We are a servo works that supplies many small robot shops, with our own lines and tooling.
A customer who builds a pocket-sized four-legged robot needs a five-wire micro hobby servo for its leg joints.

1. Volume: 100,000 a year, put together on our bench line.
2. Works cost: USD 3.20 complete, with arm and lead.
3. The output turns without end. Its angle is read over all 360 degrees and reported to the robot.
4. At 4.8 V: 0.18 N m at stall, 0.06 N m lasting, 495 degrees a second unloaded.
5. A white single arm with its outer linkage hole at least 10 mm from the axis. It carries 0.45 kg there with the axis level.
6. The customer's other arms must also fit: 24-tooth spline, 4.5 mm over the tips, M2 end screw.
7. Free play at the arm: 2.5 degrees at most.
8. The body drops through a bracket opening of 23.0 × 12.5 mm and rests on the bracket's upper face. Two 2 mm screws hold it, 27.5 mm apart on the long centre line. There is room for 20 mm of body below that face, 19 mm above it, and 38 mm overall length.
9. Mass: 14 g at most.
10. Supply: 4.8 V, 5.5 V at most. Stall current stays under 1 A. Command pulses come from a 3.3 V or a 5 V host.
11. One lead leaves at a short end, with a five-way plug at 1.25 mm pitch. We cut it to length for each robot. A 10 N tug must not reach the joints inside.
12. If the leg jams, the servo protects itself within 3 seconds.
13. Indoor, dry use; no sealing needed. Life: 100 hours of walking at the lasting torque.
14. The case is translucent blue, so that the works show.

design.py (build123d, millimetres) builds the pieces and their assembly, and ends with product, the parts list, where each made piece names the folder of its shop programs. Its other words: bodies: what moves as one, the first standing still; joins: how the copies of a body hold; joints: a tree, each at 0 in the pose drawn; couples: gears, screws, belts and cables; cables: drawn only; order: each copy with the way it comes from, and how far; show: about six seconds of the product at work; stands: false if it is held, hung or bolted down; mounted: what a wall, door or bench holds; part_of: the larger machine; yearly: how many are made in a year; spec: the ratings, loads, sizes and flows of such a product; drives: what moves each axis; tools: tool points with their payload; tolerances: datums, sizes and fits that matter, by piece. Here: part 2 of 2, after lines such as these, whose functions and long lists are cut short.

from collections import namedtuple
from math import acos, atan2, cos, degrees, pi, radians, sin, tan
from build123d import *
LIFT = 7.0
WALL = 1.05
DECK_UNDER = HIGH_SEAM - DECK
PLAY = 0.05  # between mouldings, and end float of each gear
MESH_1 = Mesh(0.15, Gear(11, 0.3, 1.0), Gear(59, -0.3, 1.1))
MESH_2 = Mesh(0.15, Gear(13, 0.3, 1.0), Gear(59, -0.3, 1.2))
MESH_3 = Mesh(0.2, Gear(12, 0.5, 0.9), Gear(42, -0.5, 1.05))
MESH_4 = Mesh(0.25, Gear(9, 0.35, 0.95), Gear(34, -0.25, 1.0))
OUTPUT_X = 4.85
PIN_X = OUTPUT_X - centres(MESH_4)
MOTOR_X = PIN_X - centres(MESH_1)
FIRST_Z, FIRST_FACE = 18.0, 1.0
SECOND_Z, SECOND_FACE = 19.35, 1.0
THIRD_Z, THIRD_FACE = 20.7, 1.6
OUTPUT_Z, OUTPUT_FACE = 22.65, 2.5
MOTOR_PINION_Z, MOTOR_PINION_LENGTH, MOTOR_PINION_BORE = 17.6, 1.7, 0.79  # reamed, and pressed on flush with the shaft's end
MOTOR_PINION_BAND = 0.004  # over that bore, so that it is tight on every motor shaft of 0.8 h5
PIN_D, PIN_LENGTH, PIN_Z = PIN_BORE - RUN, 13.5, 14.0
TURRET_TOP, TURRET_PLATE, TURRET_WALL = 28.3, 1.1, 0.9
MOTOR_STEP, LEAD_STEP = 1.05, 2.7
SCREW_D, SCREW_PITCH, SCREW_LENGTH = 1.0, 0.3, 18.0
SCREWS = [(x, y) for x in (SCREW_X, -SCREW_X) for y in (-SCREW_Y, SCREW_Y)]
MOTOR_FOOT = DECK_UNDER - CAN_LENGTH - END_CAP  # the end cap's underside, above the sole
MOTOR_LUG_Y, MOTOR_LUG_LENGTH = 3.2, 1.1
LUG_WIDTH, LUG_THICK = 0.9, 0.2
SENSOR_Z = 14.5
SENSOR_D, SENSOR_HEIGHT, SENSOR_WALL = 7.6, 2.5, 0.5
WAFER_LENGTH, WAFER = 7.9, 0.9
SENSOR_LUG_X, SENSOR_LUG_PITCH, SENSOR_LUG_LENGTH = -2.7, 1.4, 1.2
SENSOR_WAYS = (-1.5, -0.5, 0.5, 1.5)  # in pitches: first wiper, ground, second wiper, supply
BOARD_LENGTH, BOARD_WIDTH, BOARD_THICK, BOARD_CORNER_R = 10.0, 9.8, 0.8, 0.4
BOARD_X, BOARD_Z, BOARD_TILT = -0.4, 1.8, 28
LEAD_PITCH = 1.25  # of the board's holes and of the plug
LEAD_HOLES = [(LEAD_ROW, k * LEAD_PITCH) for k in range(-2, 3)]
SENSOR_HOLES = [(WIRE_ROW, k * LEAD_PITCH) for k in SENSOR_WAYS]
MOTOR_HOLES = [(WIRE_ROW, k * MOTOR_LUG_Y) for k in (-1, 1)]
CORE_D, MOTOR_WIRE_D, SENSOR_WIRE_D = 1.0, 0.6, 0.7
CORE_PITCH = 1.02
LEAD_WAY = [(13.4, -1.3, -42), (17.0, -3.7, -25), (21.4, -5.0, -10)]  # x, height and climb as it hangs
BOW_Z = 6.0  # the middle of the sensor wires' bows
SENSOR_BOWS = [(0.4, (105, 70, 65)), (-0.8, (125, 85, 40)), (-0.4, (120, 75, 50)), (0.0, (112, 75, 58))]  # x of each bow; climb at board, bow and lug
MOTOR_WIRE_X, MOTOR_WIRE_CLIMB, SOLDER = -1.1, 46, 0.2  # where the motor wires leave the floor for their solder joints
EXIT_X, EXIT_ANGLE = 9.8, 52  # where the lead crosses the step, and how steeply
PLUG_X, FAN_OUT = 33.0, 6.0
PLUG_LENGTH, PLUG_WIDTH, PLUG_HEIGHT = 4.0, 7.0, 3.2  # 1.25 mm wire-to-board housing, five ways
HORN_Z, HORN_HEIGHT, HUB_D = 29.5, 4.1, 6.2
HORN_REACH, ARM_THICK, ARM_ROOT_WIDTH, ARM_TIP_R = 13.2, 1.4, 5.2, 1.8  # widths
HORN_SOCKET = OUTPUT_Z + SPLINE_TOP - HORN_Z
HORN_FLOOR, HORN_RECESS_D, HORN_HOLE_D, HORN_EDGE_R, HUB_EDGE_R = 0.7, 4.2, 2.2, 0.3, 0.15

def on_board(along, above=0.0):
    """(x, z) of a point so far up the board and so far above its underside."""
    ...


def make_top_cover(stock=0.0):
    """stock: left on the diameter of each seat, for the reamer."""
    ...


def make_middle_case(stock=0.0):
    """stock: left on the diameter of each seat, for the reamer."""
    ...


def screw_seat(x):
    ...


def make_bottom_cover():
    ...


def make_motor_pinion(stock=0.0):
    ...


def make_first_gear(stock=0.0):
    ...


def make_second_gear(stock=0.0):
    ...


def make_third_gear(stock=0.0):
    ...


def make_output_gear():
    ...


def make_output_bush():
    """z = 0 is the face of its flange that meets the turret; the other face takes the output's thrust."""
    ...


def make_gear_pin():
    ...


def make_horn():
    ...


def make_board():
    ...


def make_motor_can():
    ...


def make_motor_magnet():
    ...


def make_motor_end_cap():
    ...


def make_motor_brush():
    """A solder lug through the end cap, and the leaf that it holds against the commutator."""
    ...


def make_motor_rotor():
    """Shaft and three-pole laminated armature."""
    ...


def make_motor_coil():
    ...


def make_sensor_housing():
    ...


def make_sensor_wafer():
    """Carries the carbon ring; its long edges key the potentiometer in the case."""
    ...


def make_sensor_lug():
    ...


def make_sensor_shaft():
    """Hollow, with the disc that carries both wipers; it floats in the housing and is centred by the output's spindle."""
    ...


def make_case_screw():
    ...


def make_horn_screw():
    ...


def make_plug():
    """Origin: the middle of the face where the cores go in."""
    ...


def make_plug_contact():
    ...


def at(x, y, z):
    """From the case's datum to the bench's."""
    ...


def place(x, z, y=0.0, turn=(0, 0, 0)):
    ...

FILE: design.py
if __name__ == "__main__":
    case_screw, contact, sensor_lug = make_case_screw(), make_plug_contact(), make_sensor_lug()
    magnet, brush, coil = make_motor_magnet(), make_motor_brush(), make_motor_coil()
    assembly = Compound(children=[
        place(0, 0) * make_middle_case(),  # Middle case-1
        place(0, 0) * make_top_cover(),  # Top cover-1
        place(0, 0) * make_bottom_cover(),  # Bottom cover-1
        *[place(x, screw_seat(x), y, (180, 0, 0)) * case_screw for x, y in SCREWS],  # Case screw
        place(PIN_X, PIN_Z) * make_gear_pin(),  # Gear pin-1
        place(OUTPUT_X, TURRET_TOP - TURRET_PLATE) * make_output_bush(),  # Output bush-1
        place(MOTOR_X, DECK_UNDER) * make_motor_can(),  # Motor can-1
        place(MOTOR_X, DECK_UNDER) * make_motor_end_cap(),  # Motor end cap-1
        *[place(MOTOR_X, DECK_UNDER, turn=(0, 0, a)) * magnet for a in (0, 180)],  # Motor magnet
        *[place(MOTOR_X, DECK_UNDER, turn=(0, 0, a)) * brush for a in (0, 180)],  # Motor brush
        place(MOTOR_X, DECK_UNDER) * make_motor_rotor(),  # Motor rotor-1
        *[place(MOTOR_X, DECK_UNDER, turn=(0, 0, a)) * coil for a in (0, 120, 240)],  # Motor coil
        place(MOTOR_X, MOTOR_PINION_Z) * make_motor_pinion(),  # Motor pinion-1
        place(PIN_X, FIRST_Z) * make_first_gear(),  # First gear-1
        place(OUTPUT_X, SECOND_Z) * make_second_gear(),  # Second gear-1
        place(PIN_X, THIRD_Z) * make_third_gear(),  # Third gear-1
        place(OUTPUT_X, OUTPUT_Z) * make_output_gear(),  # Output gear-1
        place(OUTPUT_X, HORN_Z) * make_horn(),  # Horn-1
        place(OUTPUT_X, HORN_Z + HORN_SOCKET + HORN_FLOOR) * make_horn_screw(),  # Horn screw-1
        place(OUTPUT_X, SENSOR_Z) * make_sensor_housing(),  # Sensor housing-1
        place(OUTPUT_X, SENSOR_Z) * make_sensor_wafer(),  # Sensor wafer-1
        *[place(OUTPUT_X + SENSOR_LUG_X, SENSOR_Z - SENSOR_HEIGHT - WAFER, k * SENSOR_LUG_PITCH) * sensor_lug for k in SENSOR_WAYS],  # Sensor lug
        place(OUTPUT_X, SENSOR_Z) * make_sensor_shaft(),  # Sensor shaft-1
        place(BOARD_X, BOARD_Z, turn=(0, -BOARD_TILT, 0)) * make_board(),  # Board-1
        place(PLUG_X, PLUG_HEIGHT / 2 - LIFT) * make_plug(),  # Plug-1
        *[place(PLUG_X, PLUG_HEIGHT / 2 - LIFT, y) * contact for _, y in LEAD_HOLES],  # Plug contact
    ])


def way(x, y, z, climb):
    """A point of a cable, and its direction in degrees above +x."""
    return ["frame", at(x, y, z), [cos(radians(climb)), 0, sin(radians(climb))]]


def lead_core(k):
    """Out of the board's underside, through the notch and down to the plug."""
    along, y = LEAD_HOLES[k]
    x, z = on_board(along)
    flat_y, bench = y * CORE_PITCH / LEAD_PITCH, PLUG_HEIGHT / 2 - LIFT
    hanging = [way(u, flat_y, height, climb) for u, height, climb in [(EXIT_X, LEAD_STEP, -EXIT_ANGLE), *LEAD_WAY]]
    return [way(x, y, z, BOARD_TILT - 90), *hanging, way(PLUG_X - FAN_OUT, flat_y, bench, 0), way(PLUG_X, y, bench, 0)]


def motor_wire(k):
    """From the motor's lug along the floor and up under the board."""
    along, y = MOTOR_HOLES[k]
    x, z = on_board(along, -SOLDER)
    lug_z = MOTOR_FOOT - MOTOR_LUG_LENGTH / 2
    return [way(MOTOR_X + LUG_WIDTH / 2, y, lug_z, 0), way(MOTOR_WIRE_X, y, WALL + MOTOR_WIRE_D / 2 + PLAY / 2, 0), way(x, y, z, MOTOR_WIRE_CLIMB)]


def sensor_wire(k):
    """From the board's low end in a bow up to the lug straight above it."""
    along, y = SENSOR_HOLES[k]
    x, z = on_board(along, BOARD_THICK)
    lug_x, lug_y, lug_z = OUTPUT_X + SENSOR_LUG_X, SENSOR_WAYS[k] * SENSOR_LUG_PITCH, SENSOR_Z - SENSOR_HEIGHT - WAFER - SENSOR_LUG_LENGTH
    bow_x, (start, middle, end) = SENSOR_BOWS[k]
    return [way(x, y, z, start), way(bow_x, (y + lug_y) / 2, BOW_Z, middle), way(lug_x, lug_y, lug_z, end)]


def copies(name, count):
    return [f"{name}-{k + 1}" for k in range(count)]


def ratio(mesh):
    return -mesh.wheel.teeth / mesh.pinion.teeth


def upright(name, body, x, z):
    return {"name": name, "type": "hinge", "on": "frame", "moves": body, "at": at(x, 0, z), "axis": [0, 0, 1]}


def from_above(*names):
    return {"put": list(names), "from": [0, 0, 1], "travel": 20}


def from_below(*names):
    return {"put": list(names), "from": [0, 0, -1], "travel": 25}


MOTOR = "brushed DC motor M10, 8 x 10 x 12, 4.8 V, 28000 rpm, 1.1 mN m and 0.8 A at stall, with varistor"
SENSOR = "endless potentiometer 5 kOhm, 8 mm, hollow shaft, two wipers 90 degrees apart, no end stops"
PLUG = "plug, 5 ways at 1.25 mm, with crimp contacts, 1 A"
GEAR_STEEL = "alloy steel 42CrMo4"
CASE_FINISH = "clear #0a19d7 plastic"
ROTOR = ["Motor rotor-1", *copies("Motor coil", 3)]
STATOR = ["Motor can-1", "Motor end cap-1", *copies("Motor magnet", 2), *copies("Motor brush", 2)]
ARM_END = at(OUTPUT_X + HORN_REACH - ARM_TIP_R, 0, HORN_Z + HORN_HEIGHT)
PINION_AXIS = [0, 0, MOTOR_PINION_LENGTH / 2]

product = {
    "name": "Micro servo, five wires, 360 degrees",
    "yearly": 100000,
    "pieces": {
        "Top cover": {"folder": "top_cover", "material": "ABS", "finish": CASE_FINISH},
        "Middle case": {"folder": "middle_case", "material": "ABS", "finish": CASE_FINISH},
        "Bottom cover": {"folder": "bottom_cover", "material": "ABS", "finish": CASE_FINISH},
        "Horn": {"folder": "horn", "material": "PA6", "finish": "white plastic"},
        "Motor pinion": {"folder": "motor_pinion", "material": GEAR_STEEL, "finish": "steel"},
        # The running bores are too small to hone, so they are reamed before hardening, which moves them by about 0.002
        "First gear": {"folder": "first_gear", "material": GEAR_STEEL, "finish": "blackened steel"},
        "Second gear": {"folder": "second_gear", "material": GEAR_STEEL, "finish": "blackened steel"},
        "Third gear": {"folder": "third_gear", "material": GEAR_STEEL, "finish": "blackened steel"},
        "Output gear": {"folder": "output_gear", "material": GEAR_STEEL, "finish": "blackened steel"},
        "Output bush": {"folder": "output_bush", "material": "brass C360", "finish": "brass"},
        "Gear pin": {"folder": "gear_pin", "material": "stainless steel 420", "finish": "stainless steel"},
        "Board": {"folder": "board", "material": "FR4", "finish": "green plastic"},
        "Case screw": {"bought": "pan head screw for plastics 1.0 x 18, cross recess", "material": "steel", "finish": "nickel", "grams": 0.11,
                       "threads": [{"male": True, "d": SCREW_D, "pitch": -SCREW_PITCH, "from": [0, 0, 0], "to": [0, 0, -SCREW_LENGTH]}]},
        "Horn screw": {"bought": "ISO7045 M2x4"},
        "Motor can": {"bought": MOTOR, "material": "steel", "finish": "zinc steel", "grams": 1.1},
        "Motor magnet": {"bought": MOTOR, "material": "ferrite", "finish": "dark grey plastic", "grams": 0.3},
        "Motor end cap": {"bought": MOTOR, "material": "PA6", "finish": "black plastic", "grams": 0.15},
        "Motor brush": {"bought": MOTOR, "material": "phosphor bronze", "finish": "tin", "grams": 0.01},
        "Motor rotor": {"bought": MOTOR, "material": "steel", "finish": "steel", "grams": 0.85},
        "Motor coil": {"bought": MOTOR, "material": "copper", "finish": "copper", "grams": 0.12},
        "Sensor housing": {"bought": SENSOR, "material": "PA6", "finish": "black plastic", "grams": 0.07},
        "Sensor wafer": {"bought": SENSOR, "material": "phenolic laminate", "finish": "#b9a27a plastic", "grams": 0.07},
        "Sensor lug": {"bought": SENSOR, "material": "brass", "finish": "tin"},
        "Sensor shaft": {"bought": SENSOR, "material": "acetal (POM)", "finish": "black plastic", "grams": 0.03},
        "Plug": {"bought": PLUG, "material": "PA6", "finish": "white plastic", "grams": 0.07},
        "Plug contact": {"bought": PLUG, "material": "phosphor bronze", "finish": "tin", "grams": 0.01},
    },
    "bodies": {
        "frame": ["Middle case-1"],
        "output": ["Output gear-1", "Horn-1", "Horn screw-1", "Sensor shaft-1"],
        "third gear": ["Third gear-1"],
        "second gear": ["Second gear-1"],
        "first gear": ["First gear-1"],
        "rotor": [*ROTOR, "Motor pinion-1"],
    },
    "joins": [
        ["Gear pin-1", "Middle case-1", "press"],
        ["Output bush-1", "Top cover-1", "press"],
        ["Motor can-1", "Middle case-1", "glue"],
        ["Sensor wafer-1", "Middle case-1", "snap"],
        ["Motor pinion-1", "Motor rotor-1", "press"],
        ["Output gear-1", "Sensor shaft-1", "press"],
    ],
    "joints": [
        {**upright("output", "output", OUTPUT_X, TURRET_TOP), "range": [-180, 180]},  # it has no stops and can turn on without end
        upright("third gear", "third gear", PIN_X, THIRD_Z + THIRD_FACE),
        upright("second gear", "second gear", OUTPUT_X, SECOND_Z + SECOND_FACE),
        upright("first gear", "first gear", PIN_X, FIRST_Z + FIRST_FACE),
        upright("rotor", "rotor", MOTOR_X, DECK_UNDER),
    ],
    "couples": [
        {"follows": "third gear", "drive": "output", "ratio": ratio(MESH_4), "between": ["Third gear-1", "Output gear-1"]},
        {"follows": "second gear", "drive": "third gear", "ratio": ratio(MESH_3), "between": ["Second gear-1", "Third gear-1"]},
        {"follows": "first gear", "drive": "second gear", "ratio": ratio(MESH_2), "between": ["First gear-1", "Second gear-1"]},
        {"follows": "rotor", "drive": "first gear", "ratio": ratio(MESH_1), "between": ["Motor pinion-1", "First gear-1"]},
    ],
    # 322:1, greased and 62% efficient, turns the motor's 1.0 mN m behind the bridge into 0.2 N m, and its 28000 rpm into 520 degrees a second.
    "drives": [{"joint": "output", "by": ["Motor can-1", "Motor rotor-1"], "rated": 0.06, "peak": 0.18, "speed": 495, "brake": False}],
    "tools": [{"on": "Horn-1", "at": ARM_END, "payload_kg": 0.45}],  # 0.05 N m at the outer hole when the axis lies level
    # One rail: 4.8 V (5.5 at most) from the host robot through plug and lead, 0.75 A at stall; plug and cores bear 1 A.
    # Lead, from the front: set-up line, ground, supply, command pulse, position out
    # Motor: a bridge of four MOSFETs (1 A, 0.5 ohm with the shunt), each gate on its own pin and pulled off, through the two motor wires.
    # Potentiometer: 1 mA from the controller's filtered supply through the four sensor wires. Its ring is closed and its wipers are
    # a quarter turn apart, so one is always on a straight slope and all 360 degrees are read. They go to the controller U1 alone,
    # which sends the angle to the host as a pulse width.
    # The command pulse reaches U1's comparator through R8, so a host of 3.3 V or of 5 V drives it, and can't feed it while the rail is cut.
    # There is no brake; the host stops the servo by cutting the rail.
    # U1's firmware, with position loop, dead time and that current limit, is loaded through the set-up line and is left out
    "cables": [
        *[{"d": CORE_D, "finish": "#6e4a42 plastic", "through": lead_core(k)} for k in range(len(LEAD_HOLES))],
        *[{"d": MOTOR_WIRE_D, "finish": "white plastic", "through": motor_wire(k)} for k in range(len(MOTOR_HOLES))],
        *[{"d": SENSOR_WIRE_D, "finish": "white plastic", "through": sensor_wire(k)} for k in range(len(SENSOR_HOLES))],
    ],
    "order": [
        {"put": ["Middle case-1"]},
        from_above("Gear pin-1"),
        # Potentiometer, motor and lead are soldered to the board on the bench, before any of them goes in
        from_below("Sensor housing-1", "Sensor wafer-1", *copies("Sensor lug", len(SENSOR_WAYS)), "Sensor shaft-1"),
        {"group": "motor", "steps": [{"put": STATOR + ROTOR}, from_above("Motor pinion-1")]},  # a pin backs the shaft; a flat punch stops on its end
        from_below("@motor"),
        # Teeth, bores, thrust faces and both output bearings get plastic-safe synthetic grease (PAO with PTFE, NLGI 1), 0.05 g in all
        from_above("First gear-1"),
        from_above("Second gear-1"),
        from_above("Third gear-1"),
        from_above("Output gear-1"),  # its spindle slides through second gear and deck, and its flat into the potentiometer
        {"group": "top", "steps": [{"put": ["Top cover-1"]}, from_below("Output bush-1")]},
        from_above("@top"),
        # The board is pushed between the beads of the open cover, and the lead is laid in its notch
        {"group": "bottom", "steps": [{"put": ["Bottom cover-1"]}, from_above("Board-1")]},
        from_below("@bottom"),
        from_below(*copies("Case screw", 4)),
        from_above("Horn-1"),
        from_above("Horn screw-1"),  # tightened to 0.05 N m
        {"group": "plug", "steps": [{"put": ["Plug-1"]}, *[{"put": [contact], "from": [-1, 0, 0], "travel": 5} for contact in copies("Plug contact", 5)]]},
        {"put": ["@plug"], "from": [1, 0, 0], "travel": 10},
    ],
    "show": [
        {"move": {"output": 90}, "seconds": 1},
        {"move": {"output": -90}, "seconds": 1.2},
        {"move": {"output": -180}, "seconds": 0.8},
        {"move": {"output": 180}, "seconds": 2},
        {"move": {"output": 0}, "seconds": 1},
    ],
    "tolerances": {"Motor pinion": {"datums": [PINION_AXIS], "features": [{"at": PINION_AXIS, "size": [0, MOTOR_PINION_BAND], "ra": 0.4}]}},
    "stands": False,
    "mounted": ["Top cover-1"],
    "part_of": "pocket-sized four-legged robot",
    "spec": {
        "grams": 12,
        "volts": 4.8,
        "watts": 3.7,
        "loads": [{"joint": "output", "newton_metres": 0.18}],
    },
}
